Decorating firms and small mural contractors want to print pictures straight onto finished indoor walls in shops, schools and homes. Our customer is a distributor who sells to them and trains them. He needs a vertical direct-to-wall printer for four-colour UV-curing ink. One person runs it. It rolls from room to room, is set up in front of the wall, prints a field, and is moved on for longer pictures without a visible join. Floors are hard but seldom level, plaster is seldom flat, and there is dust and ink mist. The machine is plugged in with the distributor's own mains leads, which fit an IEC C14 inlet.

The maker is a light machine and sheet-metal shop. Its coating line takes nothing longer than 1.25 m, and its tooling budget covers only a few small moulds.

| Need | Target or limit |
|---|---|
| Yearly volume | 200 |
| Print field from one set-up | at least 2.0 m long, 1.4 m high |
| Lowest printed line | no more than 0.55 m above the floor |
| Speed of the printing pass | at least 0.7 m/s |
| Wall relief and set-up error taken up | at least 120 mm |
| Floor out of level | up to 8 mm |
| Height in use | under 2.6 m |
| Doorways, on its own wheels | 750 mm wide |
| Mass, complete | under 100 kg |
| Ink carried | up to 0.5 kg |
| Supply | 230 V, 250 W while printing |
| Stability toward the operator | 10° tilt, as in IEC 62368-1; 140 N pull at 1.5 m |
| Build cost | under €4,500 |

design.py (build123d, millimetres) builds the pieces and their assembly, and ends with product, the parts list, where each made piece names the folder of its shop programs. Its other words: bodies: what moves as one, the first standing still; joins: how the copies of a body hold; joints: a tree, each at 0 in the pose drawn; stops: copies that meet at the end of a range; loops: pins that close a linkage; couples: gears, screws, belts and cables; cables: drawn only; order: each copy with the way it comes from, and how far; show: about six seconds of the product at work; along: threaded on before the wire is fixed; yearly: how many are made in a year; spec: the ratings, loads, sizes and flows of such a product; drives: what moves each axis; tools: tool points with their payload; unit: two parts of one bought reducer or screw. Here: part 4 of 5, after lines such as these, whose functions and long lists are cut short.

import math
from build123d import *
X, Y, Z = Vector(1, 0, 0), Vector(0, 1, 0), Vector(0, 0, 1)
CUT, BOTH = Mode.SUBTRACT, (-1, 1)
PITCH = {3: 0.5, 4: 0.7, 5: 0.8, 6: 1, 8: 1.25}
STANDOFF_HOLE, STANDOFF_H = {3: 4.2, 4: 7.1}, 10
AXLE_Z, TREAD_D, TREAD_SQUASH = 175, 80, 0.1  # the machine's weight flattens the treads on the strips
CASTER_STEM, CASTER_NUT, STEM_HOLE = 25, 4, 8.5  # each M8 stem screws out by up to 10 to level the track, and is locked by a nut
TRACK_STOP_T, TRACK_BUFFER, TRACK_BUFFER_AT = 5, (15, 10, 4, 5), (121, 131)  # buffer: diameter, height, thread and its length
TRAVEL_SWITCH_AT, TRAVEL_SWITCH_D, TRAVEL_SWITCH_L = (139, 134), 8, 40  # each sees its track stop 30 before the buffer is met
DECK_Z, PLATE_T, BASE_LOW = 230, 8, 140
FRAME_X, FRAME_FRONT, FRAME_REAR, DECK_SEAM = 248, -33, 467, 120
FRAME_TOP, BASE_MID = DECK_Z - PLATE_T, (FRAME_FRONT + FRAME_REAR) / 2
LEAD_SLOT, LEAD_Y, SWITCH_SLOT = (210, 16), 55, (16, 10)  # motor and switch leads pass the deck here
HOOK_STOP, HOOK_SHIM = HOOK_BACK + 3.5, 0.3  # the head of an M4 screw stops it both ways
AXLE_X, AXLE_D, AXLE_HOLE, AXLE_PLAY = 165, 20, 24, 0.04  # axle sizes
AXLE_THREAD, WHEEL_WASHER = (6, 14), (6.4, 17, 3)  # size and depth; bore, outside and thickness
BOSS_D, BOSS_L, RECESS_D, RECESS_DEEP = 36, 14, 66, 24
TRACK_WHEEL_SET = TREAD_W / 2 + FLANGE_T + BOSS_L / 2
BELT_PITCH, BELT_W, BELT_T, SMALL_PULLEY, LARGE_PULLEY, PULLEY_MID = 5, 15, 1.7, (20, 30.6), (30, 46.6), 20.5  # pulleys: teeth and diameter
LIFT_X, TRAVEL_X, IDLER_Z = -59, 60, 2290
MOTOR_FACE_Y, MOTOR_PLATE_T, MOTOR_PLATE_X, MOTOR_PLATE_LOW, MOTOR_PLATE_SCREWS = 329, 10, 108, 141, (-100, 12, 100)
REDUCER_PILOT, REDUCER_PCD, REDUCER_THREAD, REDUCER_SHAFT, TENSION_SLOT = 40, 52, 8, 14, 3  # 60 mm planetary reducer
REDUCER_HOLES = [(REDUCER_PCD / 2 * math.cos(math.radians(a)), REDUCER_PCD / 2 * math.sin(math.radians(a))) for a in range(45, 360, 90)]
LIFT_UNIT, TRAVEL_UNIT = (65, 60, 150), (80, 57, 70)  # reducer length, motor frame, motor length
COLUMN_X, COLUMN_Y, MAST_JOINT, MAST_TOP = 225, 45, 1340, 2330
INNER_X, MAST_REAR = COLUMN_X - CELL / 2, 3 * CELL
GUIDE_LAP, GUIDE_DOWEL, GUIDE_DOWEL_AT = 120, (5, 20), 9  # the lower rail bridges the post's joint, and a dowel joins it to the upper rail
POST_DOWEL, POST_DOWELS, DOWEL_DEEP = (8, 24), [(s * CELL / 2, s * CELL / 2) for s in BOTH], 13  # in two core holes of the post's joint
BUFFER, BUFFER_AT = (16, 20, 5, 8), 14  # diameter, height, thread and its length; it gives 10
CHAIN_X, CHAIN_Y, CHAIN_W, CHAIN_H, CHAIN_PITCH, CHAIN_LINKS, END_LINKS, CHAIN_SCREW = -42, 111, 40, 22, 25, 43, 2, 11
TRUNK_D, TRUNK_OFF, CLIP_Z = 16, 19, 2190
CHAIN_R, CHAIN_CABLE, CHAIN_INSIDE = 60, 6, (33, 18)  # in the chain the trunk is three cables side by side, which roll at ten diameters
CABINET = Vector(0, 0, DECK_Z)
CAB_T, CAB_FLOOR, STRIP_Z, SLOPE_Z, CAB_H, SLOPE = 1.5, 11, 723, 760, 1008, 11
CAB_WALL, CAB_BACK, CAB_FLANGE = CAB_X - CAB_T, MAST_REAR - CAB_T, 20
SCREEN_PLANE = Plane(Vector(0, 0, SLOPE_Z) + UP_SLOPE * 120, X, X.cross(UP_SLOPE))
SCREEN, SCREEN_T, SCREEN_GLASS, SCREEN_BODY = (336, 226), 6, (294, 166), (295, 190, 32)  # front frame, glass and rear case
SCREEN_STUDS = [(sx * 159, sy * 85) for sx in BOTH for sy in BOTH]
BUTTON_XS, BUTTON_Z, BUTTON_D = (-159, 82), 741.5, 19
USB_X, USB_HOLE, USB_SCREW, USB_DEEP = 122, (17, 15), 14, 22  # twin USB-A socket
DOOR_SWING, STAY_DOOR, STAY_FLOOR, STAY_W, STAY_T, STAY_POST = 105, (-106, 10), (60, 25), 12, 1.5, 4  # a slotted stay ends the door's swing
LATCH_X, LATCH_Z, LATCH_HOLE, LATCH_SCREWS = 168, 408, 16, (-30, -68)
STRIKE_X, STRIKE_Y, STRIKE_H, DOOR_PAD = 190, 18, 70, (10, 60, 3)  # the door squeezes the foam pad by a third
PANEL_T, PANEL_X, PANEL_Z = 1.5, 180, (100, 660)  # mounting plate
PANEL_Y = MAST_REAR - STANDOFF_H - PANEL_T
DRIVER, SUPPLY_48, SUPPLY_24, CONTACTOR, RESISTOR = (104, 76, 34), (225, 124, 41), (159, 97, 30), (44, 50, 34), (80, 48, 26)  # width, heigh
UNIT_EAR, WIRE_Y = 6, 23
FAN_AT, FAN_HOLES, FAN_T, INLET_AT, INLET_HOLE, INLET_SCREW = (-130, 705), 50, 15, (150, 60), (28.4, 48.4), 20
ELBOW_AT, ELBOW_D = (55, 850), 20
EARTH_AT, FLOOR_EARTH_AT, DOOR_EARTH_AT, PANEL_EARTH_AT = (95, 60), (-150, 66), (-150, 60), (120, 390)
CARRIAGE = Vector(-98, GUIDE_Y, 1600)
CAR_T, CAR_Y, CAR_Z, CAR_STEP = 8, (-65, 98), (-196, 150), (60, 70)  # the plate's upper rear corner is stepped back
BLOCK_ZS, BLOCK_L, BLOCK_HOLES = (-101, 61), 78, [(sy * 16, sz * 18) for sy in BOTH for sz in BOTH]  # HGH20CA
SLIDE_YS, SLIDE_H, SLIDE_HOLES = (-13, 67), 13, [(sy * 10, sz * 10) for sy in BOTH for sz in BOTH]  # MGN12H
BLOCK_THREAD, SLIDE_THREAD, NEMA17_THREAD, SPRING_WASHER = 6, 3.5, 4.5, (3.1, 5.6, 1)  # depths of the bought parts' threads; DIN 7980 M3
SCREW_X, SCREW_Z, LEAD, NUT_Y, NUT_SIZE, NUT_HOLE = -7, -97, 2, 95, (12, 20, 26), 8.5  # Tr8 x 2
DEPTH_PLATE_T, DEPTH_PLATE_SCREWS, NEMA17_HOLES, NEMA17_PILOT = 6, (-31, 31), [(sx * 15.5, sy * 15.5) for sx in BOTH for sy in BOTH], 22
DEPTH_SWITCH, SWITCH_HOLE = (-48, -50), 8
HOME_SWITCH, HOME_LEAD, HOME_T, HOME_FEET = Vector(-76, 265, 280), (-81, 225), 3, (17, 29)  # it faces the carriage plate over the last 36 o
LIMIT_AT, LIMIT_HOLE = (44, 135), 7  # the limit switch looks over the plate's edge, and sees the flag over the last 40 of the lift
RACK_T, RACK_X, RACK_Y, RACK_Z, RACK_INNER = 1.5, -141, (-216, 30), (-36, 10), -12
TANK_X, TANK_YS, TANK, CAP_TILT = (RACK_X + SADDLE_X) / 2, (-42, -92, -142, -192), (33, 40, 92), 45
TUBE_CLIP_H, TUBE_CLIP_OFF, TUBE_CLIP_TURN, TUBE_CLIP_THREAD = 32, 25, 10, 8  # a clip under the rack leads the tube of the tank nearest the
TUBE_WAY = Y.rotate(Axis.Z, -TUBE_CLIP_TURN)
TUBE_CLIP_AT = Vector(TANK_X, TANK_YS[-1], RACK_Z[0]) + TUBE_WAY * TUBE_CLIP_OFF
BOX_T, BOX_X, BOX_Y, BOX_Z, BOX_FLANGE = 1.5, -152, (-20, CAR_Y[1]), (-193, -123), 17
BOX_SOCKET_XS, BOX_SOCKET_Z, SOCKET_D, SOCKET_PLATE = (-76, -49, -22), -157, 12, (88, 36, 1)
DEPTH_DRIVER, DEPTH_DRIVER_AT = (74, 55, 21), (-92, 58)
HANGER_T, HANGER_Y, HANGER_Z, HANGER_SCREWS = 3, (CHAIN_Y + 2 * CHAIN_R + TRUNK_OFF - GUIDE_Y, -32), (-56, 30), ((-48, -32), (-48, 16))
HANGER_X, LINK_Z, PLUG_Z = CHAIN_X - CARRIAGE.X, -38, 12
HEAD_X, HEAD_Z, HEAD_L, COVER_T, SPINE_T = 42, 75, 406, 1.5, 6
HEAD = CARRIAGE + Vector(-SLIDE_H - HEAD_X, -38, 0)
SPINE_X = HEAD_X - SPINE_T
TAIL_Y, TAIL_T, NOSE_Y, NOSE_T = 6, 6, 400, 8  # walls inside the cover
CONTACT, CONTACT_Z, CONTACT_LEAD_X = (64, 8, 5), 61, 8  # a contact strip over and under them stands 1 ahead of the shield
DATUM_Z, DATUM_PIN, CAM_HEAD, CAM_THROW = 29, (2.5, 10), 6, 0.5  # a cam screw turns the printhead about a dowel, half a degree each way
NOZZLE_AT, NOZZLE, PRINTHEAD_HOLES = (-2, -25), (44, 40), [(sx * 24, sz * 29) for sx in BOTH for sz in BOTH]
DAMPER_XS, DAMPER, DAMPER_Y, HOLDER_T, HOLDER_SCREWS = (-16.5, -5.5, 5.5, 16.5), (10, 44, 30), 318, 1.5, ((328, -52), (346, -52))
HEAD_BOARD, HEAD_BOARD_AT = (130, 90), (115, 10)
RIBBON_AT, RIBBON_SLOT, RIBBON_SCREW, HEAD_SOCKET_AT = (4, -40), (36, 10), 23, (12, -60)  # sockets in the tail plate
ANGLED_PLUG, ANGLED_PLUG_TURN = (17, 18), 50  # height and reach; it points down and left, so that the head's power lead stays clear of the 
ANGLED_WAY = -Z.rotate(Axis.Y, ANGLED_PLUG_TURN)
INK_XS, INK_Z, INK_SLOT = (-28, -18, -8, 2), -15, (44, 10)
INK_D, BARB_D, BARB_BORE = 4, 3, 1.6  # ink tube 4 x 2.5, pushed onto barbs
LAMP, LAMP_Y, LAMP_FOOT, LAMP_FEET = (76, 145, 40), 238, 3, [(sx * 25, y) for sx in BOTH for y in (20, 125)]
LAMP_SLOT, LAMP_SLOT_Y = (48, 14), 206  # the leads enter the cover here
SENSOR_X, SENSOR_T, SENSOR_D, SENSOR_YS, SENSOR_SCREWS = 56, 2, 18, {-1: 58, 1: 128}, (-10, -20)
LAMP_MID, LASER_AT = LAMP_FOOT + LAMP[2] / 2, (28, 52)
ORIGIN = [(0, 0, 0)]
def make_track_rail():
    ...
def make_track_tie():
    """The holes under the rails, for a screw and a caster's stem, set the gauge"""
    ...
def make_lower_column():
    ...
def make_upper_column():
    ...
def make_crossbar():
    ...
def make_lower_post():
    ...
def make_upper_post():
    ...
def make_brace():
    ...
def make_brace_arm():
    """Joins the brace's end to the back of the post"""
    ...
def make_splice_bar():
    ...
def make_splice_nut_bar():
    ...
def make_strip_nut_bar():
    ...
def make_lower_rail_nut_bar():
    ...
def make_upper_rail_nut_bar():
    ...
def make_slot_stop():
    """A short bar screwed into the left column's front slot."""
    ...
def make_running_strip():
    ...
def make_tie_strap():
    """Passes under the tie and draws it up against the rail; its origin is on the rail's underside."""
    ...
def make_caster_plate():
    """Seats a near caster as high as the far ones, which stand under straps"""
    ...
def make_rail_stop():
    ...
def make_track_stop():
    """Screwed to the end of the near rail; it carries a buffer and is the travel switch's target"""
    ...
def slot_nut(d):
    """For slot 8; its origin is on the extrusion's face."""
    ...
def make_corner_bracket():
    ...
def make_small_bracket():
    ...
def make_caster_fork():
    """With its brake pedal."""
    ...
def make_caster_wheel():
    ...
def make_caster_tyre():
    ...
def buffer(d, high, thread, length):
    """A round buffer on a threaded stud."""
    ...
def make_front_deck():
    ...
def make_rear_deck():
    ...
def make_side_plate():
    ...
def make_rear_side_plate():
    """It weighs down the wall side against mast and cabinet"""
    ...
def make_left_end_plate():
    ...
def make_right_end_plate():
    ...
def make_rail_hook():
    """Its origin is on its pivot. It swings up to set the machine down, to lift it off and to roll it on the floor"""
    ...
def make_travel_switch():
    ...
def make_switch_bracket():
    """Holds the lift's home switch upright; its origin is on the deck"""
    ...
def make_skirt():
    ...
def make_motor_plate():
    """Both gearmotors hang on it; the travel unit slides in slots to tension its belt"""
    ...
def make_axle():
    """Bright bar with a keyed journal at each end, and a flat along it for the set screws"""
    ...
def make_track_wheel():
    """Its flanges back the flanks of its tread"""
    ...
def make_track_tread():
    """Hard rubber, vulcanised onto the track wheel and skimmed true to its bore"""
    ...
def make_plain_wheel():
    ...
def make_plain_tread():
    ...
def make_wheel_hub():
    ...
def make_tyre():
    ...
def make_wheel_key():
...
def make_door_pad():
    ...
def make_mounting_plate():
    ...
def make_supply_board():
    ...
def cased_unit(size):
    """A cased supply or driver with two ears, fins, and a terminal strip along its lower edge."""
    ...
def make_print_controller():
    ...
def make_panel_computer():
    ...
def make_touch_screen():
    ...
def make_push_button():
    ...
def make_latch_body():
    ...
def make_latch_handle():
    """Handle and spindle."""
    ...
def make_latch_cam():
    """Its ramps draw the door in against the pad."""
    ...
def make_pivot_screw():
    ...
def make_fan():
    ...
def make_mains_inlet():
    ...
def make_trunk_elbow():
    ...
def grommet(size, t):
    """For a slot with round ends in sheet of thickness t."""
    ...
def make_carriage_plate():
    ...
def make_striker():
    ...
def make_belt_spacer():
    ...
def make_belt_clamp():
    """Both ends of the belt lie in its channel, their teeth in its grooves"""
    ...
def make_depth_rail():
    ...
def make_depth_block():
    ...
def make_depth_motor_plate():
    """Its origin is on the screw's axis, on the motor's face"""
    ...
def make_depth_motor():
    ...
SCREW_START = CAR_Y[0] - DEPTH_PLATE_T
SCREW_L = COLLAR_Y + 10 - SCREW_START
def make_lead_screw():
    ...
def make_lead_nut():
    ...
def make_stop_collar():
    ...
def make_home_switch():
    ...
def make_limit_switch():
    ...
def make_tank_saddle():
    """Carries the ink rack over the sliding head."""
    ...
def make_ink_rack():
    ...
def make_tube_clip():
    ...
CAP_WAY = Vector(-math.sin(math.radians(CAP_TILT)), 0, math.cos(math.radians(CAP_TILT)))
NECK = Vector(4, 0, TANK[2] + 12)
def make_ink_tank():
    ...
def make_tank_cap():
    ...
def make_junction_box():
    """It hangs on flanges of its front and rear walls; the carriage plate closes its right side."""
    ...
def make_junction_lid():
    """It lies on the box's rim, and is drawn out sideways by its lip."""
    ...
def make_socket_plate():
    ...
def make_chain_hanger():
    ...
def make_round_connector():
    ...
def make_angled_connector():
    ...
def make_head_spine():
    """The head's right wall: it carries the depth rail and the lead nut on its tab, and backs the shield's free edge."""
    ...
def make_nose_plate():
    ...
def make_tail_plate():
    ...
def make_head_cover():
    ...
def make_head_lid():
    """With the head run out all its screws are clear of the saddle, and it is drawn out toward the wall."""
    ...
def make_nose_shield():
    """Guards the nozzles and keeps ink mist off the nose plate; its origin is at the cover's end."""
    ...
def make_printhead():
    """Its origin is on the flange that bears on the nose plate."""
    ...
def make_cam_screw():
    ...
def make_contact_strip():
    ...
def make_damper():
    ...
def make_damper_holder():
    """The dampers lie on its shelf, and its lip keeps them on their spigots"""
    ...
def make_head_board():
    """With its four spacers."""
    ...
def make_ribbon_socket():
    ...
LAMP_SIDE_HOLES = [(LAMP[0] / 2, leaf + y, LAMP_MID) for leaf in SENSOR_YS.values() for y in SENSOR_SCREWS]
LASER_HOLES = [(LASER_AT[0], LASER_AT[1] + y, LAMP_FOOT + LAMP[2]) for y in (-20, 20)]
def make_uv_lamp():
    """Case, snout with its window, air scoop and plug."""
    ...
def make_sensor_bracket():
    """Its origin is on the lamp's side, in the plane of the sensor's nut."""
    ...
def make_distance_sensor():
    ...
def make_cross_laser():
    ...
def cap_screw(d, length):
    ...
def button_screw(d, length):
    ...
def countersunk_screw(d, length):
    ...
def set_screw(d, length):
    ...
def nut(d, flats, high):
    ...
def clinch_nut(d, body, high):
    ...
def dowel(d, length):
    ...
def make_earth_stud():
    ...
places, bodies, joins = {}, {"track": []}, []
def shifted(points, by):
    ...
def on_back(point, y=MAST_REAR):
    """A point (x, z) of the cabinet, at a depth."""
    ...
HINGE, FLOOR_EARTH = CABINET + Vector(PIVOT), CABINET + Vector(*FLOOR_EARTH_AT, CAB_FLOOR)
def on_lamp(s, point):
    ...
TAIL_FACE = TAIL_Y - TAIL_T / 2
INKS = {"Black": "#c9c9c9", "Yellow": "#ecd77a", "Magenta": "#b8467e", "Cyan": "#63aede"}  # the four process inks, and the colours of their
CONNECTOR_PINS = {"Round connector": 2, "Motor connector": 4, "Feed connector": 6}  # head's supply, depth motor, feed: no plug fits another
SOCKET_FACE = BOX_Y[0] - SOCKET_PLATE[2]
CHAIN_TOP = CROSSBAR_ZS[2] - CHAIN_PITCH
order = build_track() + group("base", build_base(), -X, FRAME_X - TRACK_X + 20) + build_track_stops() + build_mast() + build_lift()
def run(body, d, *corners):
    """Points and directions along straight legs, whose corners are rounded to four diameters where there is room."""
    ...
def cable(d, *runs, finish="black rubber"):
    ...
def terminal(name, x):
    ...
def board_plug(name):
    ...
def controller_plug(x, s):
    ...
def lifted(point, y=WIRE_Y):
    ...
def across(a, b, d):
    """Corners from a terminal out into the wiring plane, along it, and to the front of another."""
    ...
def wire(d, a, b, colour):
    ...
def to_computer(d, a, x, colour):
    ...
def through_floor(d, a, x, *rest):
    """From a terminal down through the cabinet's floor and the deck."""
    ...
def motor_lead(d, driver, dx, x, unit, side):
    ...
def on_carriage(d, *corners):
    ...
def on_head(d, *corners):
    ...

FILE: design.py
def head_lead(d, s, x, y, *corners):
    """From a lamp, sensor or laser through the cover's grommet to the head board."""
    board = Vector(SPINE_X - 20, HEAD_BOARD_AT[0] + HEAD_BOARD[0] / 2 - 8, HEAD_BOARD_AT[1] + y)
    outside = [on_lamp(s, p) - HEAD for p in corners]
    return cable(d, on_head(d, *outside, (x, LAMP_SLOT_Y, outside[-1].Z), (x, LAMP_SLOT_Y, s * (HEAD_Z - 22)), (-12, board.Y, board.Z), board))


def ink_tube(k):
    x, damper, low = INK_XS[k], NOZZLE_AT[0] + DAMPER_XS[k], -100 - 5 * k
    leaves, arrives = [(TANK_X, TANK_YS[k], low + 25)], []
    if k == len(TANK_YS) - 1:  # this one runs through the clip, and loops under the head
        eye = TUBE_CLIP_AT - Z * TUBE_CLIP_H
        bend = eye + TUBE_WAY * 30
        leaves, arrives = [eye - TUBE_WAY * TUBE_CLIP_OFF, bend, bend + Vector(15, 0, -12)], [(x - 25, -20, INK_Z - 45)]
    start = on_carriage(INK_D, (TANK_X, TANK_YS[k], RACK_Z[0] + RACK_T - 16), *leaves)
    inside = on_head(INK_D, *arrives, (x, -20, INK_Z), (x, 215, INK_Z), (damper, 285, NOZZLE_AT[1]), (damper, DAMPER_Y - 8, NOZZLE_AT[1]))
    return cable(INK_D, start, inside)


def travel_switch_lead(s):
    (y, z), x = TRAVEL_SWITCH_AT, s * (LEAD_SLOT[0] / 2 - 9)
    return through_floor(3, controller_plug(45 + 10 * s, -1), x, (x, LEAD_Y, UNDER_DECK), (x, y, UNDER_DECK), (x, y, z), (s * (FRAME_X - TRAVEL_SWITCH_L), y, z))


def in_chain(d, x, start, end):
    """Down the chain's fixed run from one height, round its bend, and up to another on the carriage."""
    x, fixed, moving = CHAIN_X + x, CHAIN_FOOT - 5, CHAIN_END - 5
    return cable(d, run("base", d, (x, CHAIN_Y, start), (x, CHAIN_Y, fixed)), run("carriage", d, (x, LOOP_Y, moving), (x, LOOP_Y, end)))


ELBOW_IN, INLET_IN = on_back(ELBOW_AT, MAST_REAR - 9), on_back(INLET_AT, MAST_REAR - 34)
PLUG_TOP = Vector(HANGER_X, HANGER_Y[0] - 16, PLUG_Z + 18)
SOCKET_ENDS = [Vector(x, SOCKET_FACE - 22, BOX_SOCKET_Z) for x in BOX_SOCKET_XS]
ANGLED_END = Vector(HEAD_SOCKET_AT[0], TAIL_FACE - ANGLED_PLUG[0], HEAD_SOCKET_AT[1]) + ANGLED_WAY * ANGLED_PLUG[1]
LIFT_PLUG_Y = MOTOR_FACE_Y - LIFT_UNIT[0] - LIFT_UNIT[2]
TRUNK_TOP, LOOP_Y, UNDER_DECK = CHAIN_TOP + 4 * TRUNK_D, CHAIN_Y + 2 * CHAIN_R, FRAME_TOP - 12
CHAIN_FOOT, CHAIN_END = CHAIN_TOP - CHAIN_LINKS * CHAIN_PITCH, CARRIAGE.Z + LINK_Z - 18 - END_LINKS * CHAIN_PITCH
BACK_EARTH, PANEL_EARTH = on_back(EARTH_AT, MAST_REAR - 12), on_back(PANEL_EARTH_AT, PANEL_Y + PANEL_T - 12)

# Rails. Mains, 230 V, 250 W while printing and 1 kW for a moment at the lift's peak: locking inlet (switch, 6.3 A fuse, filter) to both supplies.
#   Earth goes to the studs on the cabinet's back, floor, door and mounting plate, and from there to both supplies.
#   48 V, 12.5 A and 25 A for 5 s: supply, contactor, then both drivers. At 800 mm/s the lift draws 7.8 A at its rated force and 15 A at its peak; travel draws 1 A.
#   24 V, 6.5 A: supply to the supply board, which feeds computer, print controller and fan at all times, and through two relays in series
#   the contactor's coil, the brake output and the carriage (lamps 2 x 1.5 A, head board 1 A, depth driver 0.7 A).
# Stop: each pole of the latching button drops one relay; that cuts 48 V, lamps and depth drive, the brake falls, and the controller's stop input ends the job.
#   Unlatching it starts nothing: the relays pull in only at a press of the power button (its second pole), and only if both had dropped.
# Lift: motor lead and encoder lead from the lift driver, set to 10 A rms and 19.5 A peak; brake lead from the supply board, released by the driver's output.
#   The driver's encoder output goes to the print controller, and times the drops. What the falling carriage feeds back (60 W at most) goes into the brake resistor.
# Travel: motor lead and encoder lead from the travel driver, set to 1.1 A and 1.8 A peak. Both drivers take step and direction from the print controller.
# Depth: the driver in the junction box, fed and commanded through the trunk. Home switch of the lift and both travel switches: print controller.
# Limit switch and depth switch: trunk plug. Past the lift's switches the controller only lets the carriage slow down.
# Lamps, sensors, laser, printhead and contact strips: head board, by the ribbon and the head's power lead. A touch on a strip stops all three axes.
# The free loops of chain, head leads and ink tubes are drawn the shortest way; each is cut long enough for its whole stroke
# Free lengths up to the head's tail, to within 5: power lead 220, ribbon 230, ink tubes 250, 200, 165 and, from the clip, 180; longer loops would rub the mast
cables = [
    wire(6, INLET_IN + Z * 10, terminal("48 V supply", 90), "black"),
    wire(6, terminal("48 V supply", 70), terminal("24 V supply", 20), "black"),
    wire(2.5, INLET_IN - Z * 16, BACK_EARTH, "green"),
    *[wire(2.5, PANEL_EARTH, end, "green") for end in (BACK_EARTH, terminal("48 V supply", 50), terminal("24 V supply", 40))],
    cable(2.5, run("base", 2.5, BACK_EARTH, on_back(EARTH_AT, 64), on_back((EARTH_AT[0] - 40, 45), 75), FLOOR_EARTH + Vector(40, 9, 34),
                   FLOOR_EARTH + Z * 34, FLOOR_EARTH + Z * 12), finish="green plastic"),
    cable(2.5, run("base", 2.5, FLOOR_EARTH + Z * 12, FLOOR_EARTH + Z * 20), run("door", 2.5, on_back(DOOR_EARTH_AT, 20), on_back(DOOR_EARTH_AT, 12)), finish="green plastic"),
    wire(5, terminal("48 V supply", 10), terminal("Contactor", -14), "red"),
    wire(5, terminal("Contactor", -4), terminal("Lift driver", 44), "red"),
    wire(5, terminal("Contactor", 5), terminal("Travel driver", 44), "red"),
    wire(4, terminal("Brake resistor", -18), terminal("Lift driver", -20), "white"),
    wire(5, terminal("24 V supply", -61), board_plug("supply"), "red"),
    wire(3, board_plug("contactor"), terminal("Contactor", 14), "blue"),
    wire(3, board_plug("controller"), controller_plug(-55, -1), "red"),
    wire(3, board_plug("release"), terminal("Lift driver", 19), "blue"),
    *[wire(1.8, board_plug("fan") + X * 2 * s + Z * s, on_back((FAN_AT[0] + 4 * s, FAN_AT[1] + 4 * s), CAB_BACK - 14), colour) for s, colour in zip(BOTH, ("red", "black"))],
    *[cable(d, run("base", d, on_back((x, BUTTON_Z - 4), 26), on_back((x, BUTTON_Z - 4), 44), on_back((x, 680), WIRE_Y), on_back((x, 380), WIRE_Y),
                   lifted(board_plug(plug)), board_plug(plug)), finish="yellow plastic") for d, x, plug in zip((3, 4), BUTTON_XS, ("reset", "stop"))],
    cable(4, run("base", 4, on_back((USB_X, BUTTON_Z), CAB_T + USB_DEEP), on_back((USB_X, BUTTON_Z), 42),
                 CABINET + SCREEN_PLANE.from_local_coords((USB_X, -SCREEN_BODY[1] / 2, -26))), finish="grey plastic"),
    cable(3, run("base", 3, on_back((BUTTON_XS[0], BUTTON_Z), 26), on_back((BUTTON_XS[0], BUTTON_Z), 40), on_back((-120, BUTTON_Z), 40),
                 CABINET + SCREEN_PLANE.from_local_coords((-120, -SCREEN_BODY[1] / 2, -26))), finish="blue plastic"),
    to_computer(4, board_plug("computer"), -70, "red"),
    to_computer(5, controller_plug(-55, 1), -20, "grey"),
    wire(4, controller_plug(-35, -1), terminal("Lift driver", 32), "grey"),
    wire(4, controller_plug(-20, -1), terminal("Lift driver", -36), "grey"),
    wire(4, controller_plug(15, -1), terminal("Travel driver", 30), "grey"),
    *[cable(5, run("base", 5, *across(start, end - Z * 130, 5), lifted(end - Z * 70, 57), lifted(end, 57), end), finish=colour)
      for start, end, colour in ((board_plug("carriage"), ELBOW_IN - X * 4, "red plastic"), (controller_plug(-26, 1), ELBOW_IN + X * 4, "grey plastic"))],
    motor_lead(6, "Lift driver", -2, LIFT_X, LIFT_UNIT, -1),
    motor_lead(5, "Lift driver", 9, LIFT_X, LIFT_UNIT, 1),
    motor_lead(6, "Travel driver", -23, TRAVEL_X, TRAVEL_UNIT, -1),
    motor_lead(5, "Travel driver", 3, TRAVEL_X, TRAVEL_UNIT, 1),
    through_floor(3.5, board_plug("brake"), LIFT_X, (LIFT_X, LEAD_Y, AXLE_Z + 18), (LIFT_X, LIFT_PLUG_Y, AXLE_Z + 18)),
    through_floor(3, controller_plug(-65, -1), HOME_LEAD[0], (HOME_LEAD[0], LEAD_Y, UNDER_DECK), (*HOME_LEAD, UNDER_DECK),
                  (*HOME_LEAD, DECK_Z + 16), (HOME_LEAD[0], HOME_SWITCH.Y, DECK_Z + 16), (HOME_LEAD[0], HOME_SWITCH.Y, HOME_SWITCH.Z - 15)),
    *[travel_switch_lead(s) for s in BOTH],
    cable(TRUNK_D, run("base", TRUNK_D, on_back((ELBOW_AT[0], ELBOW_AT[1] + 36), CHAIN_Y), (ELBOW_AT[0], CHAIN_Y, 1160), (140, CHAIN_Y, 1335), (192, CHAIN_Y, 1540),
                       (211, CHAIN_Y, 1780), (COLUMN_X, CHAIN_Y, 2080), (COLUMN_X, CHAIN_Y, TRUNK_TOP), (CHAIN_X, CHAIN_Y, TRUNK_TOP),
                       (CHAIN_X, CHAIN_Y, CHAIN_TOP))),
    *[in_chain(CHAIN_CABLE, k * (CHAIN_CABLE + 1), CHAIN_TOP - CHAIN_PITCH, CARRIAGE.Z + PLUG_Z - 26) for k in (-1, 0, 1)],  # power, print data and signals, all chain cable
    *[in_chain(10, s * (CHAIN_W / 2 - 3), CHAIN_FOOT, CHAIN_END) for s in BOTH],  # the side bands of the links that roll
    cable(6, on_carriage(6, PLUG_TOP - X * 10, PLUG_TOP + Vector(-10, 0, 30), (6, -140, 60), (6, -140, BOX_SOCKET_Z), SOCKET_ENDS[2] - Y * 60, SOCKET_ENDS[2])),
    cable(4, on_carriage(4, SOCKET_ENDS[1], SOCKET_ENDS[1] - Y * 90, (BOX_SOCKET_XS[1], -132, SCREW_Z), (SCREW_X - 10, -132, SCREW_Z), (SCREW_X - 10, SCREW_START - 40, SCREW_Z))),
    cable(5, on_carriage(5, SOCKET_ENDS[0], SOCKET_ENDS[0] - Y * 83, SOCKET_ENDS[0] + Vector(-15, -83, 15)), on_head(5, ANGLED_END + ANGLED_WAY * 3, ANGLED_END)),
    cable(3, on_carriage(3, PLUG_TOP + Vector(-10, -10, 0), PLUG_TOP + Vector(-10, -10, 16), (14, -150, 36), (8, -150, 18)),
          on_head(3, *shifted([(16, -38, 8), (0, -26, 0), (0, -10, 0)], Vector(RIBBON_AT[0], TAIL_FACE, RIBBON_AT[1]))), finish="white plastic"),
    cable(3, on_carriage(3, (-5, DEPTH_SWITCH[0] - 15, DEPTH_SWITCH[1]), (-5, -85, DEPTH_SWITCH[1]), (16, -106, DEPTH_SWITCH[1]), (16, -106, 45), PLUG_TOP + Vector(0, 0, 15), PLUG_TOP)),
    cable(3, on_carriage(3, (-14, LIMIT_AT[0] - 14, CAR_Z[1] + 8), (-14, -20, CAR_Z[1] + 8), (20, -72, CAR_Z[1] + 8), PLUG_TOP + Vector(10, 0, 128), PLUG_TOP + X * 10)),
    *[cable(4, on_carriage(4, (x, SOCKET_FACE + 11, BOX_SOCKET_Z), (x, 8, BOX_SOCKET_Z), (DEPTH_DRIVER_AT[0] + dx, 37, BOX_SOCKET_Z), (DEPTH_DRIVER_AT[0] + dx, 37, BOX_Z[0] + BOX_T + 16)))
      for x, dx in zip(BOX_SOCKET_XS[1:], (4, 28))],
    cable(3, on_carriage(3, *[(x, SOCKET_FACE + y, BOX_SOCKET_Z + z) for x, y, z in ((BOX_SOCKET_XS[2], 11, 4), (BOX_SOCKET_XS[2], 40, 20), (BOX_SOCKET_XS[0], 40, 20), (BOX_SOCKET_XS[0], 11, 0))])),
    *[cable(d, on_head(d, (x, start, z), (x, 26, z), (-10, 36, (z + end) / 2), (-10, 58, end), (SPINE_X - 20, 58, end)), finish=colour)
      for d, (x, z), start, end, colour in ((3, HEAD_SOCKET_AT, TAIL_FACE + 11, 5, "red plastic"), (1, RIBBON_AT, TAIL_FACE + 10, 25, "white plastic"))],
    *[cable(1, on_head(1, (SPINE_X - 20, 172, z), (x, 172, z), (x, 378, z), (x, 378, NOZZLE_AT[1] + 23)), finish="white plastic") for x, z in ((8, 8), (2, 14))],
    *[head_lead(4, s, -15 * s, 22 * s, (-15, -12, LAMP_MID)) for s in BOTH],
    *[head_lead(3, s, 15 * s, 12 * s, (SENSOR_X, SENSOR_YS[s] - 50, LAMP_MID), *corners) for s, corners in zip(BOTH, (
        [(SENSOR_X, LAMP_SLOT_Y - LAMP_Y, LAMP_MID)],
        [(SENSOR_X, 68, LAMP_MID), (LAMP[0] / 2 + 3, 50, LAMP_MID), (LAMP[0] / 2 + 3, LAMP_SLOT_Y - LAMP_Y, LAMP_MID)]))],  # the upper lead lies along the lamp, clear of the carriage plate
    *[cable(2, on_head(2, (CONTACT_LEAD_X, NOSE_Y + NOSE_T / 2, s * CONTACT_Z), (CONTACT_LEAD_X, 290, s * CONTACT_Z), (CONTACT_LEAD_X, 225, z), (CONTACT_LEAD_X, 172, z), (SPINE_X - 20, 172, z)))
      for s, z in zip(BOTH, (-22, 36))],
    head_lead(2.5, 1, 0, 30, (LASER_AT[0], LASER_AT[1] - 15, LAMP_FOOT + LAMP[2] + 13), (LASER_AT[0], 18, LAMP_FOOT + LAMP[2] + 13), (0, -8, LAMP_FOOT + LAMP[2] + 5)),
    *[ink_tube(k) for k in range(len(TANK_YS))],
]


# ---------------------------------------------------------------- materials and bought parts

AL_6063, AL_6061, AL_5052, S235, DC01 = "aluminium 6063-T6", "aluminium 6061-T6", "aluminium 5052-H32", "mild steel S235", "steel DC01"
BLACK, BLACK_STEEL, BLACK_PLASTIC = "#1b1b1d paint", "blackened steel", "#19191b plastic"
MADE = [
    (AL_6063, "aluminium", "Track rail", "Track tie", "Lower column", "Upper column", "Crossbar", "Lower post", "Upper post", "Brace", "Brace arm", "Running strip"),
    (S235, BLACK_STEEL, "Splice bar", "Slot stop", "Tie strap", "Caster plate", "Idler bracket", "Chain hanger", "Rail hook", "Switch bracket"),
    (S235, BLACK, "Rear side plate"),
    (S235, "zinc steel", "Splice nut bar", "Lower rail nut bar", "Upper rail nut bar", "Track stop", "Door stay"),
    (AL_6061, BLACK, "Front deck", "Rear deck", "Side plate", "Left end plate", "Right end plate", "Rail stop", "Jack block", "Head spine", "Nose plate", "Tail plate"),
    (AL_6061, BLACK, "Carriage plate", "Depth motor plate"),
    (AL_6061, "aluminium", "Motor plate", "Striker", "Belt spacer", "Belt clamp", "Strip nut bar", "Track wheel"),
    (DC01, BLACK, "Belt guard", "Ink rack", "Nose shield", "Sensor bracket", "Socket plate"),
    (AL_5052, BLACK, "Left cabinet side", "Right cabinet side", "Cabinet floor", "Bezel", "Door", "Door strike", "Cabinet back", "Skirt"),  # light, as they stand outside the near rail
    (AL_5052, BLACK, "Junction box", "Junction lid", "Head cover", "Head lid"),
    (AL_5052, "aluminium", "Tank saddle", "Damper holder", "Mounting plate"),
    ("steel C45", BLACK_STEEL, "Axle", "Idler pin"),
    ("aluminium A356", "aluminium", "Wheel hub"),
    ("rubber NR", "black rubber", "Tyre"),
    ("rubber NBR", "black rubber", "Track tread"),
    ("FR4", "green plastic", "Supply board"),
]
SCREW_STANDARDS = {"Cap": "ISO4762", "Button": "ISO7380", "Countersunk": "ISO10642", "Set": "ISO4026", "Bright": "ISO7380"}
CATALOGUE = {"Clinch nut M3": "CLINCH M3", "Clinch nut M4": "CLINCH M4", "Standoff M3": "STANDOFF M3x10", "Standoff M4": "STANDOFF M4x10", "Earth stud": "STUD M4x12",
             "Door washer": "NYLON M6", "Nut M3": "ISO4032 M3", "Nut M4": "ISO4032 M4", "Nut M8": "ISO4032 M8", "Union nut": "ISO4035 M8", "E-clip": "DIN6799 8",
             "Caster nut": "ISO4035 M8", "Wave washer": "DIN137 M6", "Washer M3": "ISO7089 M3", "Stay post": "STANDOFF M3x4",
             "Post dowel": "ISO2338 8x24", "Rail dowel": "ISO2338 5x20", "Datum pin": "ISO2338 2.5x10",
             "Idler bearing inner ring": "BEARING 6900", "Idler bearing outer ring": "BEARING 6900"}


def tapped(d, points, way, depth, pitch=None, male=False):
    return [{"male": male, "d": d, "pitch": pitch or PITCH[d], "from": list(Vector(p)), "to": list(Vector(p) + way * depth)} for p in points]


def threaded(d, points, way, length, pitch=None):
    return tapped(d, points, way, length, pitch, male=True)


def bought(name, material, finish, grams, *threads):
    return {"bought": name, "material": material, "finish": finish, "grams": grams, **({"threads": sum(threads, [])} if threads else {})}


CASTER = "swivel caster 50 mm with total-lock brake, 60 kg, stem M8 x 25"
PLAIN_WHEEL = "drive wheel 80 x 40, ground polyurethane tread on a steel core, bore 20"
FLANGE_BEARING = "flange bearing unit KFL004, sealed"
LIFT_GEARMOTOR = "planetary reducer 5:1, radial load 500 N, and servo motor 48 V 400 W 1.27 N m 3000 rpm, with encoder and brake 1.3 N m"
TRAVEL_GEARMOTOR = "planetary reducer 20:1 and closed-loop stepper motor 57 mm 2.8 A 0.55 N m, with encoder"
SCREW_MOTOR = "stepper motor NEMA 17 1.5 A 0.45 N m with lead screw Tr8x2"
CAM_LATCH = "quarter-turn cabinet latch with handle and key lock"
COMPUTER = "panel computer 13.3 inch with touch screen, 24 V 20 W"
REDUCER_THREADS = tapped(5, [(x, y, 0) for x, y in REDUCER_HOLES], -Z, REDUCER_THREAD)
BUTTON_THREAD = threaded(BUTTON_D, ORIGIN, -Z, 12, 1)
BOUGHT = {
    "Slot nut": bought("T-slot nut M6 for slot 8", "steel", "zinc steel", 8, tapped(6, [(0, 0, -0.7)], -Z, 7)),
    "Caster slot nut": bought("T-slot nut M8 for slot 8", "steel", "zinc steel", 7, tapped(8, [(0, 0, -0.7)], -Z, 7)),
    "Rail buffer": bought("polyurethane buffer 16 x 20 for 5 J, stud M5", "TPU", "black rubber", 8, threaded(BUFFER[2], ORIGIN, -Z, BUFFER[3])),
    "Track buffer": bought("rubber buffer 15 x 10, stud M4", "rubber NR", "black rubber", 5, threaded(TRACK_BUFFER[2], ORIGIN, -Z, TRACK_BUFFER[3])),

    "Plain wheel": bought(PLAIN_WHEEL, "steel", BLACK_STEEL, 1190, tapped(6, [(AXLE_D / 2, 0, TRACK_WHEEL_SET)], X, (BOSS_D - AXLE_D) / 2)),
    "Plain tread": bought(PLAIN_WHEEL, "TPU", "black rubber", 57),
    "Hook shim": bought("shim ring DIN 988 6 x 12 x 0.3", "steel", "steel", 0.2),
    "Cabinet shim": bought("slotted shim 55 x 25 x 1", "aluminium", "aluminium", 3),
    "Idler": bought("timing idler pulley 5M, 20 teeth, for belt 15, bored 22 at both ends", "aluminium", "aluminium", 17),
    "Corner bracket": bought("die-cast corner bracket 6060", "aluminium", "aluminium", 105),
    "Small bracket": bought("die-cast corner bracket 3030", "aluminium", "aluminium", 22),
    "Caster fork": bought(CASTER, "steel", BLACK_STEEL, 80, threaded(8, [(0, 0, -CASTER_NUT)], Z, CASTER_STEM)),
    "Caster wheel": bought(CASTER, "PA6", "#c9c9c9 plastic", 13),
    "Caster tyre": bought(CASTER, "TPU", BLACK_PLASTIC, 22),
    "Bearing housing": bought(FLANGE_BEARING, "zinc", "zinc steel", 110),
    "Bearing insert": bought(FLANGE_BEARING, "steel", "steel", 65, tapped(4, [(10, 0, 21)], X, 4)),
    "Axle pulley": bought("timing pulley 5M, 30 teeth, for belt 15, bore 20", "aluminium", "aluminium", 85, tapped(5, [(AXLE_D / 2, 0, 5)], X, 7)),
    "Motor pulley": bought("timing pulley 5M, 20 teeth, for belt 15, bore 14 with keyway, no hub", "aluminium", "aluminium", 30, tapped(5, [(REDUCER_SHAFT / 2, 0, PULLEY_MID)], X, 6)),
    "Axle belt": bought("timing belt 5M x 15, 810 long, 5 mm pitch", "rubber CR", "black rubber", 45),
    "Travel belt": bought("timing belt 5M x 15, 335 long, 5 mm pitch", "rubber CR", "black rubber", 19),
    "Lift belt": bought("timing belt 5M x 15, 4330 long, 5 mm pitch, steel cord", "TPU", "#dcdcd6 plastic", 290),
    "Lift reducer": bought(LIFT_GEARMOTOR, "steel", "aluminium", 650, REDUCER_THREADS),
    "Lift output shaft": bought(LIFT_GEARMOTOR, "steel", "steel", 280),
    "Lift motor": bought(LIFT_GEARMOTOR, "steel", BLACK, 1450),
    "Lift rotor": bought(LIFT_GEARMOTOR, "steel", "steel", 350),
    "Travel reducer": bought(TRAVEL_GEARMOTOR, "steel", "aluminium", 850, REDUCER_THREADS),
    "Travel output shaft": bought(TRAVEL_GEARMOTOR, "steel", "steel", 280),
    "Travel motor": bought(TRAVEL_GEARMOTOR, "steel", BLACK, 480),
    "Travel rotor": bought(TRAVEL_GEARMOTOR, "steel", "steel", 170),
    "Wheel key": bought("parallel key DIN 6885 A 5 x 5 x 25", "steel", "steel", 5),
    "Wheel washer": bought("hardened washer DIN 6340 M6", "steel", BLACK_STEEL, 5),
    "Lower lift rail": bought("profile rail HGR20, 1200 long, butt end matched and bored for a dowel", "hardened steel", "steel", 2650),
    "Upper lift rail": bought("profile rail HGR20, 840 long, butt end matched and bored for a dowel", "hardened steel", "steel", 1855),
    "Lift block": bought("ball guide block HGH20CA with wipers", "hardened steel", "steel", 300, tapped(5, [(z, y, 30) for y, z in BLOCK_HOLES], -Z, BLOCK_THREAD)),
    "Depth rail": bought("miniature rail MGN12, 295 long", "hardened steel", "steel", 190),
    "Depth block": bought("ball guide block MGN12H with wipers", "hardened steel", "steel", 54, tapped(3, [(y, z, SLIDE_H) for y, z in SLIDE_HOLES], -Z, SLIDE_THREAD)),
    "Depth motor": bought(SCREW_MOTOR, "steel", BLACK, 230, tapped(3, [(x, y, 0) for x, y in NEMA17_HOLES], -Z, NEMA17_THREAD)),
    "Lead screw": bought(SCREW_MOTOR, "stainless steel", "steel", 130, threaded(8, [(0, 0, 3)], Z, SCREW_L - 3, LEAD)),
    "Lead nut": bought("lead screw nut block Tr8x2", "POM", BLACK_PLASTIC, 8, tapped(8, [(0, -NUT_SIZE[1] / 2, 0)], Y, NUT_SIZE[1], LEAD),
                       tapped(4, [(-NUT_SIZE[0] / 2, 0, s * NUT_HOLE) for s in BOTH], X, NUT_SIZE[0])),
    "Stop collar": bought("shaft collar 8 x 14 x 8", "steel", "zinc steel", 6, tapped(3, [(4, 0, 4)], X, 3)),
    "Home switch": bought("inductive proximity switch 24 V, flat, 8 mm on all metals", "PBT", BLACK_PLASTIC, 15),
    "Depth switch": bought("inductive proximity switch 24 V, flat, 2.5 mm on steel", "PBT", BLACK_PLASTIC, 15),
    "Limit switch": bought("photoelectric switch 24 V with background suppression, set to 14 mm", "PBT", BLACK_PLASTIC, 35),
    "Travel switch": bought("photoelectric switch M8, 24 V, set to 36 mm", "stainless steel", BLACK_STEEL, 14, threaded(TRAVEL_SWITCH_D, [(0, 0, 4)], -Z, TRAVEL_SWITCH_L + 4, 1)),
    "Switch nut": bought("panel nut M8 x 1", "steel", BLACK_STEEL, 2, tapped(TRAVEL_SWITCH_D, ORIGIN, Z, 3, 1)),
    "Contact strip": bought("self-adhesive tape switch 64 x 8 x 5, 24 V, closes at 3 N", "PVC", BLACK_PLASTIC, 4),
    "Cam screw": bought("eccentric cam screw M3, head 6, throw 0.5", "steel", BLACK_STEEL, 1, threaded(3, ORIGIN, -Z, 6)),
    "USB socket": bought("twin USB-A panel socket with lead", "PBT", BLACK_PLASTIC, 25, tapped(3, [(s * USB_SCREW, 0, 0) for s in BOTH], -Z, 8)),
    "Cord clip": bought("cable clip 7", "PA6", BLACK_PLASTIC, 2),
    "Trunk splitter": bought("moulded connector, one hybrid cable to three, with strain relief clip", "PA6", BLACK_PLASTIC, 20),
    "Drag chain": bought("drag chain 18 x 33, pitch 25, radius 60, 88 links, with top bracket", "PA6", BLACK_PLASTIC, 990),
    "Chain end": bought("drag chain end bracket 18 x 33", "PA6", BLACK_PLASTIC, 42, tapped(4, [(s * CHAIN_SCREW, 0, 0) for s in BOTH], -Y, 10)),
    "Trunk plug": bought("hybrid power and data connector with housing", "PA6", BLACK_PLASTIC, 60, tapped(4, [(s * CHAIN_SCREW, 0, 0) for s in BOTH], -Y, 10)),
    "Cable clip": bought("cable clip 16", "PA6", BLACK_PLASTIC, 6),
    "Tube clip": bought("stand-off clip for tube 4, 32 high, with M3 insert", "PA6", BLACK_PLASTIC, 2, tapped(3, ORIGIN, Z, TUBE_CLIP_THREAD)),
    "Trunk elbow": bought("angled circular connector M20 for power and data, with strain relief", "PA6", BLACK_PLASTIC, 25, threaded(ELBOW_D, ORIGIN, -Z, 9, 1.5)),
    "Elbow nut": bought("panel nut M20 x 1.5", "PA6", BLACK_PLASTIC, 2, tapped(ELBOW_D, ORIGIN, Z, 5, 1.5)),
    "Floor grommet": bought("long oval grommet for 1.5 sheet", "rubber EPDM", "black rubber", 5),
    "Cover grommet": bought("oval grommet for 1.5 sheet", "rubber EPDM", "black rubber", 2),
    "Ink grommet": bought("oval grommet for 6 plate", "rubber EPDM", "black rubber", 2),
    "Deck grommet": bought("oval grommet for 8 plate", "rubber EPDM", "black rubber", 1),
    "Door pad": bought("self-adhesive foam strip 10 x 3, 60 long", "foam", "black rubber", 0.3),
    "Spring washer": bought("spring washer DIN 7980 M3", "spring steel", BLACK_STEEL, 0.1),
    "Toothed washer": bought("toothed lock washer DIN 6798 A M4", "spring steel", "zinc steel", 0.2),
    "Mains inlet": bought("mains inlet IEC C14 250 V with cord lock, switch, 6.3 A fuse and filter", "PA6", BLACK_PLASTIC, 70),
    "Fan": bought("fan 60 x 15, 24 V 2 W", "PBT", BLACK_PLASTIC, 40),
    "Lift driver": bought("servo driver 48 V, 10 A rms, 30 A peak, with encoder output, brake output and chopper", "aluminium", BLACK, 280),
    "Travel driver": bought("closed-loop stepper driver 48 V 5 A", "aluminium", BLACK, 260),
    "Depth driver": bought("stepper driver 24 V 2.2 A", "aluminium", BLACK, 95),
    "48 V supply": bought("enclosed power supply 230 V to 48 V 12.5 A, twice that for 5 s, with mounting brackets", "aluminium", "aluminium", 950),
    "24 V supply": bought("enclosed power supply 230 V to 24 V 6.5 A, with mounting brackets", "aluminium", "aluminium", 480),
    "Contactor": bought("DC contactor 60 V 40 A, coil 24 V", "PBT", BLACK_PLASTIC, 95),
    "Brake resistor": bought("aluminium-clad brake resistor 10 ohm, 100 W", "aluminium", "aluminium", 150),
    "Print controller": bought("inkjet print and motion controller board 24 V 6 W", "FR4", "green plastic", 150),
    "Panel computer": bought(COMPUTER, "aluminium", BLACK, 1700, threaded(4, [(x, y, 0) for x, y in SCREEN_STUDS], -Z, 7)),
    "Touch screen": bought(COMPUTER, "glass", "#55627a plastic", 240),
    "Power button": bought("metal push button 19 mm, momentary, two poles, 24 V 3 A", "stainless steel", "chrome", 25, BUTTON_THREAD),
    "Stop button": bought("metal push button 19 mm, latching, two poles normally closed, 24 V 3 A", "stainless steel", "chrome", 25, BUTTON_THREAD),
    "Button nut": bought("panel nut M19 x 1", "brass", "chrome", 3, tapped(BUTTON_D, ORIGIN, Z, 3, 1)),
    "Latch body": bought(CAM_LATCH, "zinc", BLACK, 70, tapped(4, [(0, z, 0) for z in LATCH_SCREWS], Z, 5.5)),
    "Latch handle": bought(CAM_LATCH, "zinc", BLACK, 55, tapped(4, [(0, 0, -STRIKE_Y - CAB_T - 2.4)], Z, 10)),
    "Latch cam": bought("latch cam 33 long, square 6", "steel", "zinc steel", 11),
    "Pivot screw": bought("shoulder screw 6 x 5, M4, with thread lock", "stainless steel", "steel", 2, threaded(4, ORIGIN, -Z, 5)),
    **{name: bought(f"circular connector GX12, {pins} pins, socket and keyed plug", "zinc", "chrome", 14, threaded(SOCKET_D, ORIGIN, -Z, 11, 1)) for name, pins in CONNECTOR_PINS.items()},
    "Angled connector": bought("circular connector GX12, 2 pins, socket and keyed right-angle plug", "zinc", "chrome", 17, threaded(SOCKET_D, ORIGIN, -Z, 11, 1)),
    "Connector nut": bought("panel nut M12 x 1", "brass", "chrome", 2, tapped(SOCKET_D, ORIGIN, Z, 3, 1)),
    "Ribbon socket": bought("panel socket for ribbon cable, keyed, with plug", "PBT", "#3a62b0 plastic", 9),
    "Head board": bought("printhead driver board 24 V 12 W with spacers", "FR4", "green plastic", 110),
    "Printhead": bought("piezo printhead for UV ink, 4 channels", "PPS", "steel", 110),
    "Damper": bought("UV ink damper with pressure-regulating valve, O-ring and barb for tube 4 x 2.5", "PP", BLACK_PLASTIC, 9),
    "UV lamp": bought("UV LED curing lamp 395 nm, 24 V 36 W, with lens snout and fan", "aluminium", BLACK, 380, tapped(3, [(x, y, 0) for x, y in LAMP_FEET], Z, 8),
                      tapped(3, LAMP_SIDE_HOLES, -X, 8), tapped(3, LASER_HOLES, -Z, 8)),
    "Distance sensor": bought("ultrasonic distance sensor M18, 20 to 250 mm, 24 V", "PBT", "#e6c619 plastic", 35, threaded(SENSOR_D, [(0, 0, 13)], -Z, 53, 1)),
    "Sensor nut": bought("panel nut M18 x 1", "PBT", "#e6c619 plastic", 2, tapped(SENSOR_D, ORIGIN, Z, 4, 1)),
    "Cross laser": bought("cross-line laser module 24 V, class 2, with holder", "aluminium", BLACK, 20),
    "Ink tank": bought("light-proof ink tank 100 ml with outlet barb for tube 4 x 2.5", "HDPE", BLACK_PLASTIC, 30, threaded(8, ORIGIN, -Z, 8), threaded(26, [NECK + CAP_WAY * 11], CAP_WAY, 5, 2)),
    **{f"{ink} cap": bought("vented tank cap 26 x 2", "PP", f"{colour} plastic", 3, tapped(26, ORIGIN, Z, 5, 2)) for ink, colour in INKS.items()},
}

pieces = {name: {"folder": name.lower().replace(" ", "_"), "material": material, "finish": finish} for material, finish, *names in MADE for name in names}
pieces |= {name: {"bought": standard} for name, standard in CATALOGUE.items()} | BOUGHT
for name in (name for name in places if " screw M" in name):
    head, _, size = name.split()
    lock = " with thread lock" if size[1] in "345" or size in ("M6x8", "M6x10", "M6x16") else ""  # small and short screws, and the wheels' end screws
    pieces[name] = {"bought": f"{SCREW_STANDARDS[head]} {size}{lock}", "finish": "stainless steel" if head == "Bright" else BLACK_STEEL}


# ---------------------------------------------------------------- motion

LIFT_PER_TURN = BELT_PITCH * SMALL_PULLEY[0]


def hinge(name, on, at, axis=Y, **more):
    return {"name": name, "type": "hinge", "on": on, "moves": name, "at": list(Vector(at)), "axis": list(axis), **more}


def slide(name, on, moves, at, axis, span, **more):
    return {"name": name, "type": "slide", "on": on, "moves": moves, "at": list(Vector(at)), "axis": list(axis), "range": list(span), **more}


def copies(name, shape):
    return [place * shape for place in places[name]]


if __name__ == "__main__":
    assembly = Compound(children=[
        *copies("Track rail", make_track_rail()),  # Track rail
        *copies("Slot nut", slot_nut(6)),  # Slot nut
        *copies("Strip nut bar", make_strip_nut_bar()),  # Strip nut bar
        *copies("Running strip", make_running_strip()),  # Running strip
        *copies("Track tie", make_track_tie()),  # Track tie
        *copies("Tie strap", make_tie_strap()),  # Tie strap
        *copies("Caster plate", make_caster_plate()),  # Caster plate
        *copies("Caster slot nut", slot_nut(8)),  # Caster slot nut
        *copies("Caster nut", nut(8, 13, CASTER_NUT)),  # Caster nut
        *copies("Caster fork", make_caster_fork()),  # Caster fork
        *copies("Caster wheel", make_caster_wheel()),  # Caster wheel
        *copies("Caster tyre", make_caster_tyre()),  # Caster tyre
        *copies("Splice nut bar", make_splice_nut_bar()),  # Splice nut bar
        *copies("Splice bar", make_splice_bar()),  # Splice bar
        *copies("Rail stop", make_rail_stop()),  # Rail stop
        *copies("Rail buffer", buffer(*BUFFER)),  # Rail buffer
        *copies("Track stop", make_track_stop()),  # Track stop
        *copies("Track buffer", buffer(*TRACK_BUFFER)),  # Track buffer
        *copies("Left end plate", make_left_end_plate()),  # Left end plate
        *copies("Side plate", make_side_plate()),  # Side plate
        *copies("Rear side plate", make_rear_side_plate()),  # Rear side plate
        *copies("Right end plate", make_right_end_plate()),  # Right end plate
        *copies("Rail hook", make_rail_hook()),  # Rail hook
        *copies("Hook shim", ring(6.1, 12, HOOK_SHIM)),  # Hook shim
        *copies("Wave washer", ring(6.4, 12, 0.5)),  # Wave washer
        *copies("Travel switch", make_travel_switch()),  # Travel switch
        *copies("Switch nut", nut(TRAVEL_SWITCH_D, 13, 3)),  # Switch nut
        *copies("Rear deck", make_rear_deck()),  # Rear deck
        *copies("Lower post", make_lower_post()),  # Lower post
        *copies("Motor plate", make_motor_plate()),  # Motor plate
        *copies("Lift reducer", make_lift_reducer()),  # Lift reducer
        *copies("Lift motor", make_lift_motor()),  # Lift motor
        *copies("Lift rotor", make_lift_rotor()),  # Lift rotor
        *copies("Lift output shaft", make_reducer_output()),  # Lift output shaft
        *copies("Motor pulley", make_motor_pulley()),  # Motor pulley
        *copies("Travel reducer", make_travel_reducer()),  # Travel reducer
        *copies("Travel motor", make_travel_motor()),  # Travel motor
        *copies("Travel rotor", make_travel_rotor()),  # Travel rotor
        *copies("Travel output shaft", make_reducer_output()),  # Travel output shaft
        *copies("Front deck", make_front_deck()),  # Front deck
        *copies("Lower column", make_lower_column()),  # Lower column
        *copies("Axle", make_axle()),  # Axle
        *copies("Track wheel", make_track_wheel()),  # Track wheel
        *copies("Track tread", make_track_tread()),  # Track tread
        *copies("Plain wheel", make_plain_wheel()),  # Plain wheel
        *copies("Plain tread", make_plain_tread()),  # Plain tread
        *copies("Axle pulley", make_axle_pulley()),  # Axle pulley
        *copies("Bearing housing", make_bearing_housing()),  # Bearing housing
        *copies("Bearing insert", make_bearing_insert()),  # Bearing insert
        *copies("Axle belt", make_axle_belt()),  # Axle belt
        *copies("Nut M8", nut(8, 13, 6.8)),  # Nut M8
        *copies("Travel belt", make_travel_belt()),  # Travel belt
        *copies("Skirt", make_skirt()),  # Skirt
        *copies("Wheel key", make_wheel_key()),  # Wheel key
        *copies("Wheel hub", make_wheel_hub()),  # Wheel hub
        *copies("Tyre", make_tyre()),  # Tyre
        *copies("Wheel washer", ring(*WHEEL_WASHER)),  # Wheel washer
        *copies("Deck grommet", grommet(SWITCH_SLOT, PLATE_T)),  # Deck grommet
        *copies("Home switch", make_home_switch()),  # Home switch
        *copies("Switch bracket", make_switch_bracket()),  # Switch bracket
        *copies("Crossbar", make_crossbar()),  # Crossbar
        *copies("Corner bracket", make_corner_bracket()),  # Corner bracket
        *copies("Cabinet floor", make_cabinet_floor()),  # Cabinet floor
        *copies("Clinch nut M4", clinch_nut(4, 7.9, 2)),  # Clinch nut M4
        *copies("Earth stud", make_earth_stud()),  # Earth stud
        *copies("Bezel", make_bezel()),  # Bezel
        *copies("Left cabinet side", make_left_cabinet_side()),  # Left cabinet side
        *copies("Right cabinet side", make_right_cabinet_side()),  # Right cabinet side
        *copies("Door strike", make_door_strike()),  # Door strike
        *copies("Door pad", make_door_pad()),  # Door pad
        *copies("Toothed washer", ring(4.3, 8, 0.5)),  # Toothed washer
        *copies("Nut M4", nut(4, 7, 3.2)),  # Nut M4
        *copies("Floor grommet", grommet(LEAD_SLOT, CAB_T)),  # Floor grommet
        *copies("Power button", make_push_button()),  # Power button
        *copies("Button nut", nut(BUTTON_D, 22, 3)),  # Button nut
        *copies("Stop button", make_push_button()),  # Stop button
        *copies("Panel computer", make_panel_computer()),  # Panel computer
        *copies("Touch screen", make_touch_screen()),  # Touch screen
        *copies("Door washer", ring(6.4, 12, 1.6)),  # Door washer
        *copies("Door", make_door()),  # Door
        *copies("Latch body", make_latch_body()),  # Latch body
        *copies("Latch handle", make_latch_handle()),  # Latch handle
        *copies("Pivot screw", make_pivot_screw()),  # Pivot screw
        *copies("Door stay", make_door_stay()),  # Door stay
        *copies("Stay post", ring(3, STANDOFF_HOLE[3], STAY_POST)),  # Stay post
        *copies("Washer M3", ring(3.2, 7, 0.5)),  # Washer M3
        *copies("USB socket", make_usb_socket()),  # USB socket
        *copies("Cabinet shim", make_cabinet_shim()),  # Cabinet shim
        *copies("Latch cam", make_latch_cam()),  # Latch cam
        *copies("Cabinet back", make_cabinet_back()),  # Cabinet back
        *copies("Standoff M4", ring(4, STANDOFF_HOLE[4], STANDOFF_H)),  # Standoff M4
        *copies("Clinch nut M3", clinch_nut(3, 6.3, 1.5)),  # Clinch nut M3
        *copies("Mains inlet", make_mains_inlet()),  # Mains inlet
        *copies("Trunk elbow", make_trunk_elbow()),  # Trunk elbow
        *copies("Elbow nut", nut(ELBOW_D, 24, 5)),  # Elbow nut
        *copies("Fan", make_fan()),  # Fan
        *copies("Mounting plate", make_mounting_plate()),  # Mounting plate
        *copies("Standoff M3", ring(3, STANDOFF_HOLE[3], STANDOFF_H)),  # Standoff M3
        *copies("Lift driver", cased_unit(DRIVER)),  # Lift driver
        *copies("Travel driver", cased_unit(DRIVER)),  # Travel driver
        *copies("48 V supply", cased_unit(SUPPLY_48)),  # 48 V supply
        *copies("24 V supply", cased_unit(SUPPLY_24)),  # 24 V supply
        *copies("Contactor", cased_unit(CONTACTOR)),  # Contactor
        *copies("Brake resistor", cased_unit(RESISTOR)),  # Brake resistor
        *copies("Supply board", make_supply_board()),  # Supply board
        *copies("Print controller", make_print_controller()),  # Print controller
        *copies("Lower rail nut bar", make_lower_rail_nut_bar()),  # Lower rail nut bar
        *copies("Lower lift rail", make_lower_lift_rail()),  # Lower lift rail
        *copies("Upper column", make_upper_column()),  # Upper column
        *copies("Upper post", make_upper_post()),  # Upper post
        *copies("Upper rail nut bar", make_upper_rail_nut_bar()),  # Upper rail nut bar
        *copies("Upper lift rail", make_upper_lift_rail()),  # Upper lift rail
        *copies("Rail dowel", dowel(*GUIDE_DOWEL)),  # Rail dowel
        *copies("Post dowel", dowel(*POST_DOWEL)),  # Post dowel
        *copies("Brace", make_brace()),  # Brace
        *copies("Brace arm", make_brace_arm()),  # Brace arm
        *copies("Small bracket", make_small_bracket()),  # Small bracket
        *copies("Slot stop", make_slot_stop()),  # Slot stop
        *copies("Carriage plate", make_carriage_plate()),  # Carriage plate
        *copies("Lift block", make_lift_block()),  # Lift block
        *copies("Striker", make_striker()),  # Striker
        *copies("Depth block", make_depth_block()),  # Depth block
        *copies("Spring washer", ring(*SPRING_WASHER)),  # Spring washer
        *copies("Depth switch", make_home_switch()),  # Depth switch
        *copies("Limit switch", make_limit_switch()),  # Limit switch
        *copies("Chain hanger", make_chain_hanger()),  # Chain hanger
        *copies("Chain end", make_chain_end()),  # Chain end
        *copies("Trunk plug", make_trunk_plug()),  # Trunk plug
        *copies("Junction box", make_junction_box()),  # Junction box
        *copies("Round connector", make_round_connector()),  # Round connector
        *copies("Motor connector", make_round_connector()),  # Motor connector
        *copies("Feed connector", make_round_connector()),  # Feed connector
        *copies("Angled connector", make_angled_connector()),  # Angled connector
        *copies("Socket plate", make_socket_plate()),  # Socket plate
        *copies("Connector nut", nut(SOCKET_D, 15, 3)),  # Connector nut
        *copies("Depth driver", cased_unit(DEPTH_DRIVER)),  # Depth driver
        *copies("Nut M3", nut(3, 5.5, 2.4)),  # Nut M3
        *copies("Junction lid", make_junction_lid()),  # Junction lid
        *copies("Depth motor plate", make_depth_motor_plate()),  # Depth motor plate
        *copies("Depth motor", make_depth_motor()),  # Depth motor
        *copies("Lead screw", make_lead_screw()),  # Lead screw
        *copies("Lead nut", make_lead_nut()),  # Lead nut
        *copies("Head spine", make_head_spine()),  # Head spine
        *copies("Depth rail", make_depth_rail()),  # Depth rail
        *copies("Head board", make_head_board()),  # Head board
        *copies("Damper holder", make_damper_holder()),  # Damper holder
        *copies("Tail plate", make_tail_plate()),  # Tail plate
        *copies("Ink grommet", grommet(INK_SLOT, TAIL_T)),  # Ink grommet
        *copies("Ribbon socket", make_ribbon_socket()),  # Ribbon socket
        *copies("Nose plate", make_nose_plate()),  # Nose plate
        *copies("Printhead", make_printhead()),  # Printhead
        *copies("Datum pin", dowel(*DATUM_PIN)),  # Datum pin
        *copies("Cam screw", make_cam_screw()),  # Cam screw
        *copies("Contact strip", make_contact_strip()),  # Contact strip
        *copies("Damper", make_damper()),  # Damper
        *copies("Head cover", make_head_cover()),  # Head cover
        *copies("Head lid", make_head_lid()),  # Head lid
        *copies("Cover grommet", grommet(LAMP_SLOT, COVER_T)),  # Cover grommet
        *copies("UV lamp", make_uv_lamp()),  # UV lamp
        *copies("Sensor bracket", make_sensor_bracket()),  # Sensor bracket
        *copies("Distance sensor", make_distance_sensor()),  # Distance sensor
        *copies("Sensor nut", nut(SENSOR_D, 24, 4)),  # Sensor nut
        *copies("Cross laser", make_cross_laser()),  # Cross laser
        *copies("Nose shield", make_nose_shield()),  # Nose shield
        *copies("Bright screw M3x8", button_screw(3, 8)),  # Bright screw M3x8
        *copies("Stop collar", make_stop_collar()),  # Stop collar
        *copies("Ink rack", make_ink_rack()),  # Ink rack
        *copies("Tank saddle", make_tank_saddle()),  # Tank saddle
        *copies("Ink tank", make_ink_tank()),  # Ink tank
        *copies("Union nut", nut(8, 13, 4)),  # Union nut
        *copies("Black cap", make_tank_cap()),  # Black cap
        *copies("Yellow cap", make_tank_cap()),  # Yellow cap
        *copies("Magenta cap", make_tank_cap()),  # Magenta cap
        *copies("Cyan cap", make_tank_cap()),  # Cyan cap
        *copies("Idler", make_idler()),  # Idler
        *copies("Idler bearing outer ring", ring(14.4, 22, 6)),  # Idler bearing outer ring
        *copies("Idler bearing inner ring", ring(10, 13.8, 6)),  # Idler bearing inner ring
        *copies("Idler bracket", make_idler_bracket()),  # Idler bracket
        *copies("Idler pin", make_idler_pin()),  # Idler pin
        *copies("E-clip", make_e_clip()),  # E-clip
        *copies("Jack block", make_jack_block()),  # Jack block
        *copies("Belt spacer", make_belt_spacer()),  # Belt spacer
        *copies("Lift belt", make_lift_belt()),  # Lift belt
        *copies("Belt clamp", make_belt_clamp()),  # Belt clamp
        *copies("Belt guard", make_belt_guard()),  # Belt guard
        *copies("Drag chain", make_drag_chain()),  # Drag chain
        *copies("Cable clip", make_cable_clip()),  # Cable clip
        *copies("Cord clip", make_cord_clip()),  # Cord clip
        *copies("Tube clip", make_tube_clip()),  # Tube clip
        *copies("Trunk splitter", make_trunk_splitter()),  # Trunk splitter
        *copies("Button screw M3x4", button_screw(3, 4)),  # Button screw M3x4
        *copies("Button screw M3x6", button_screw(3, 6)),  # Button screw M3x6
        *copies("Button screw M3x8", button_screw(3, 8)),  # Button screw M3x8
        *copies("Button screw M4x6", button_screw(4, 6)),  # Button screw M4x6
        *copies("Button screw M4x8", button_screw(4, 8)),  # Button screw M4x8
        *copies("Button screw M4x16", button_screw(4, 16)),  # Button screw M4x16
        *copies("Button screw M4x20", button_screw(4, 20)),  # Button screw M4x20
        *copies("Button screw M5x16", button_screw(5, 16)),  # Button screw M5x16
        *copies("Button screw M6x10", button_screw(6, 10)),  # Button screw M6x10
        *copies("Button screw M6x12", button_screw(6, 12)),  # Button screw M6x12
        *copies("Button screw M8x20", button_screw(8, 20)),  # Button screw M8x20
        *copies("Cap screw M3x8", cap_screw(3, 8)),  # Cap screw M3x8
        *copies("Cap screw M3x12", cap_screw(3, 12)),  # Cap screw M3x12
        *copies("Cap screw M3x16", cap_screw(3, 16)),  # Cap screw M3x16
        *copies("Cap screw M4x8", cap_screw(4, 8)),  # Cap screw M4x8
        *copies("Cap screw M4x10", cap_screw(4, 10)),  # Cap screw M4x10
        *copies("Cap screw M4x12", cap_screw(4, 12)),  # Cap screw M4x12
        *copies("Cap screw M4x16", cap_screw(4, 16)),  # Cap screw M4x16
        *copies("Cap screw M4x30", cap_screw(4, 30)),  # Cap screw M4x30
        *copies("Cap screw M5x8", cap_screw(5, 8)),  # Cap screw M5x8
        *copies("Cap screw M5x12", cap_screw(5, 12)),  # Cap screw M5x12
        *copies("Cap screw M5x16", cap_screw(5, 16)),  # Cap screw M5x16
        *copies("Cap screw M5x25", cap_screw(5, 25)),  # Cap screw M5x25
        *copies("Cap screw M6x12", cap_screw(6, 12)),  # Cap screw M6x12
        *copies("Cap screw M6x16", cap_screw(6, 16)),  # Cap screw M6x16
        *copies("Cap screw M6x25", cap_screw(6, 25)),  # Cap screw M6x25
        *copies("Cap screw M6x30", cap_screw(6, 30)),  # Cap screw M6x30
        *copies("Cap screw M8x25", cap_screw(8, 25)),  # Cap screw M8x25
        *copies("Cap screw M8x35", cap_screw(8, 35)),  # Cap screw M8x35
        *copies("Countersunk screw M3x8", countersunk_screw(3, 8)),  # Countersunk screw M3x8
        *copies("Countersunk screw M3x10", countersunk_screw(3, 10)),  # Countersunk screw M3x10
        *copies("Countersunk screw M3x12", countersunk_screw(3, 12)),  # Countersunk screw M3x12
        *copies("Countersunk screw M4x12", countersunk_screw(4, 12)),  # Countersunk screw M4x12
        *copies("Countersunk screw M4x16", countersunk_screw(4, 16)),  # Countersunk screw M4x16
        *copies("Countersunk screw M5x12", countersunk_screw(5, 12)),  # Countersunk screw M5x12
        *copies("Countersunk screw M5x20", countersunk_screw(5, 20)),  # Countersunk screw M5x20
        *copies("Countersunk screw M8x25", countersunk_screw(8, 25)),  # Countersunk screw M8x25
        *copies("Countersunk screw M8x30", countersunk_screw(8, 30)),  # Countersunk screw M8x30
        *copies("Set screw M3x3", set_screw(3, 3)),  # Set screw M3x3
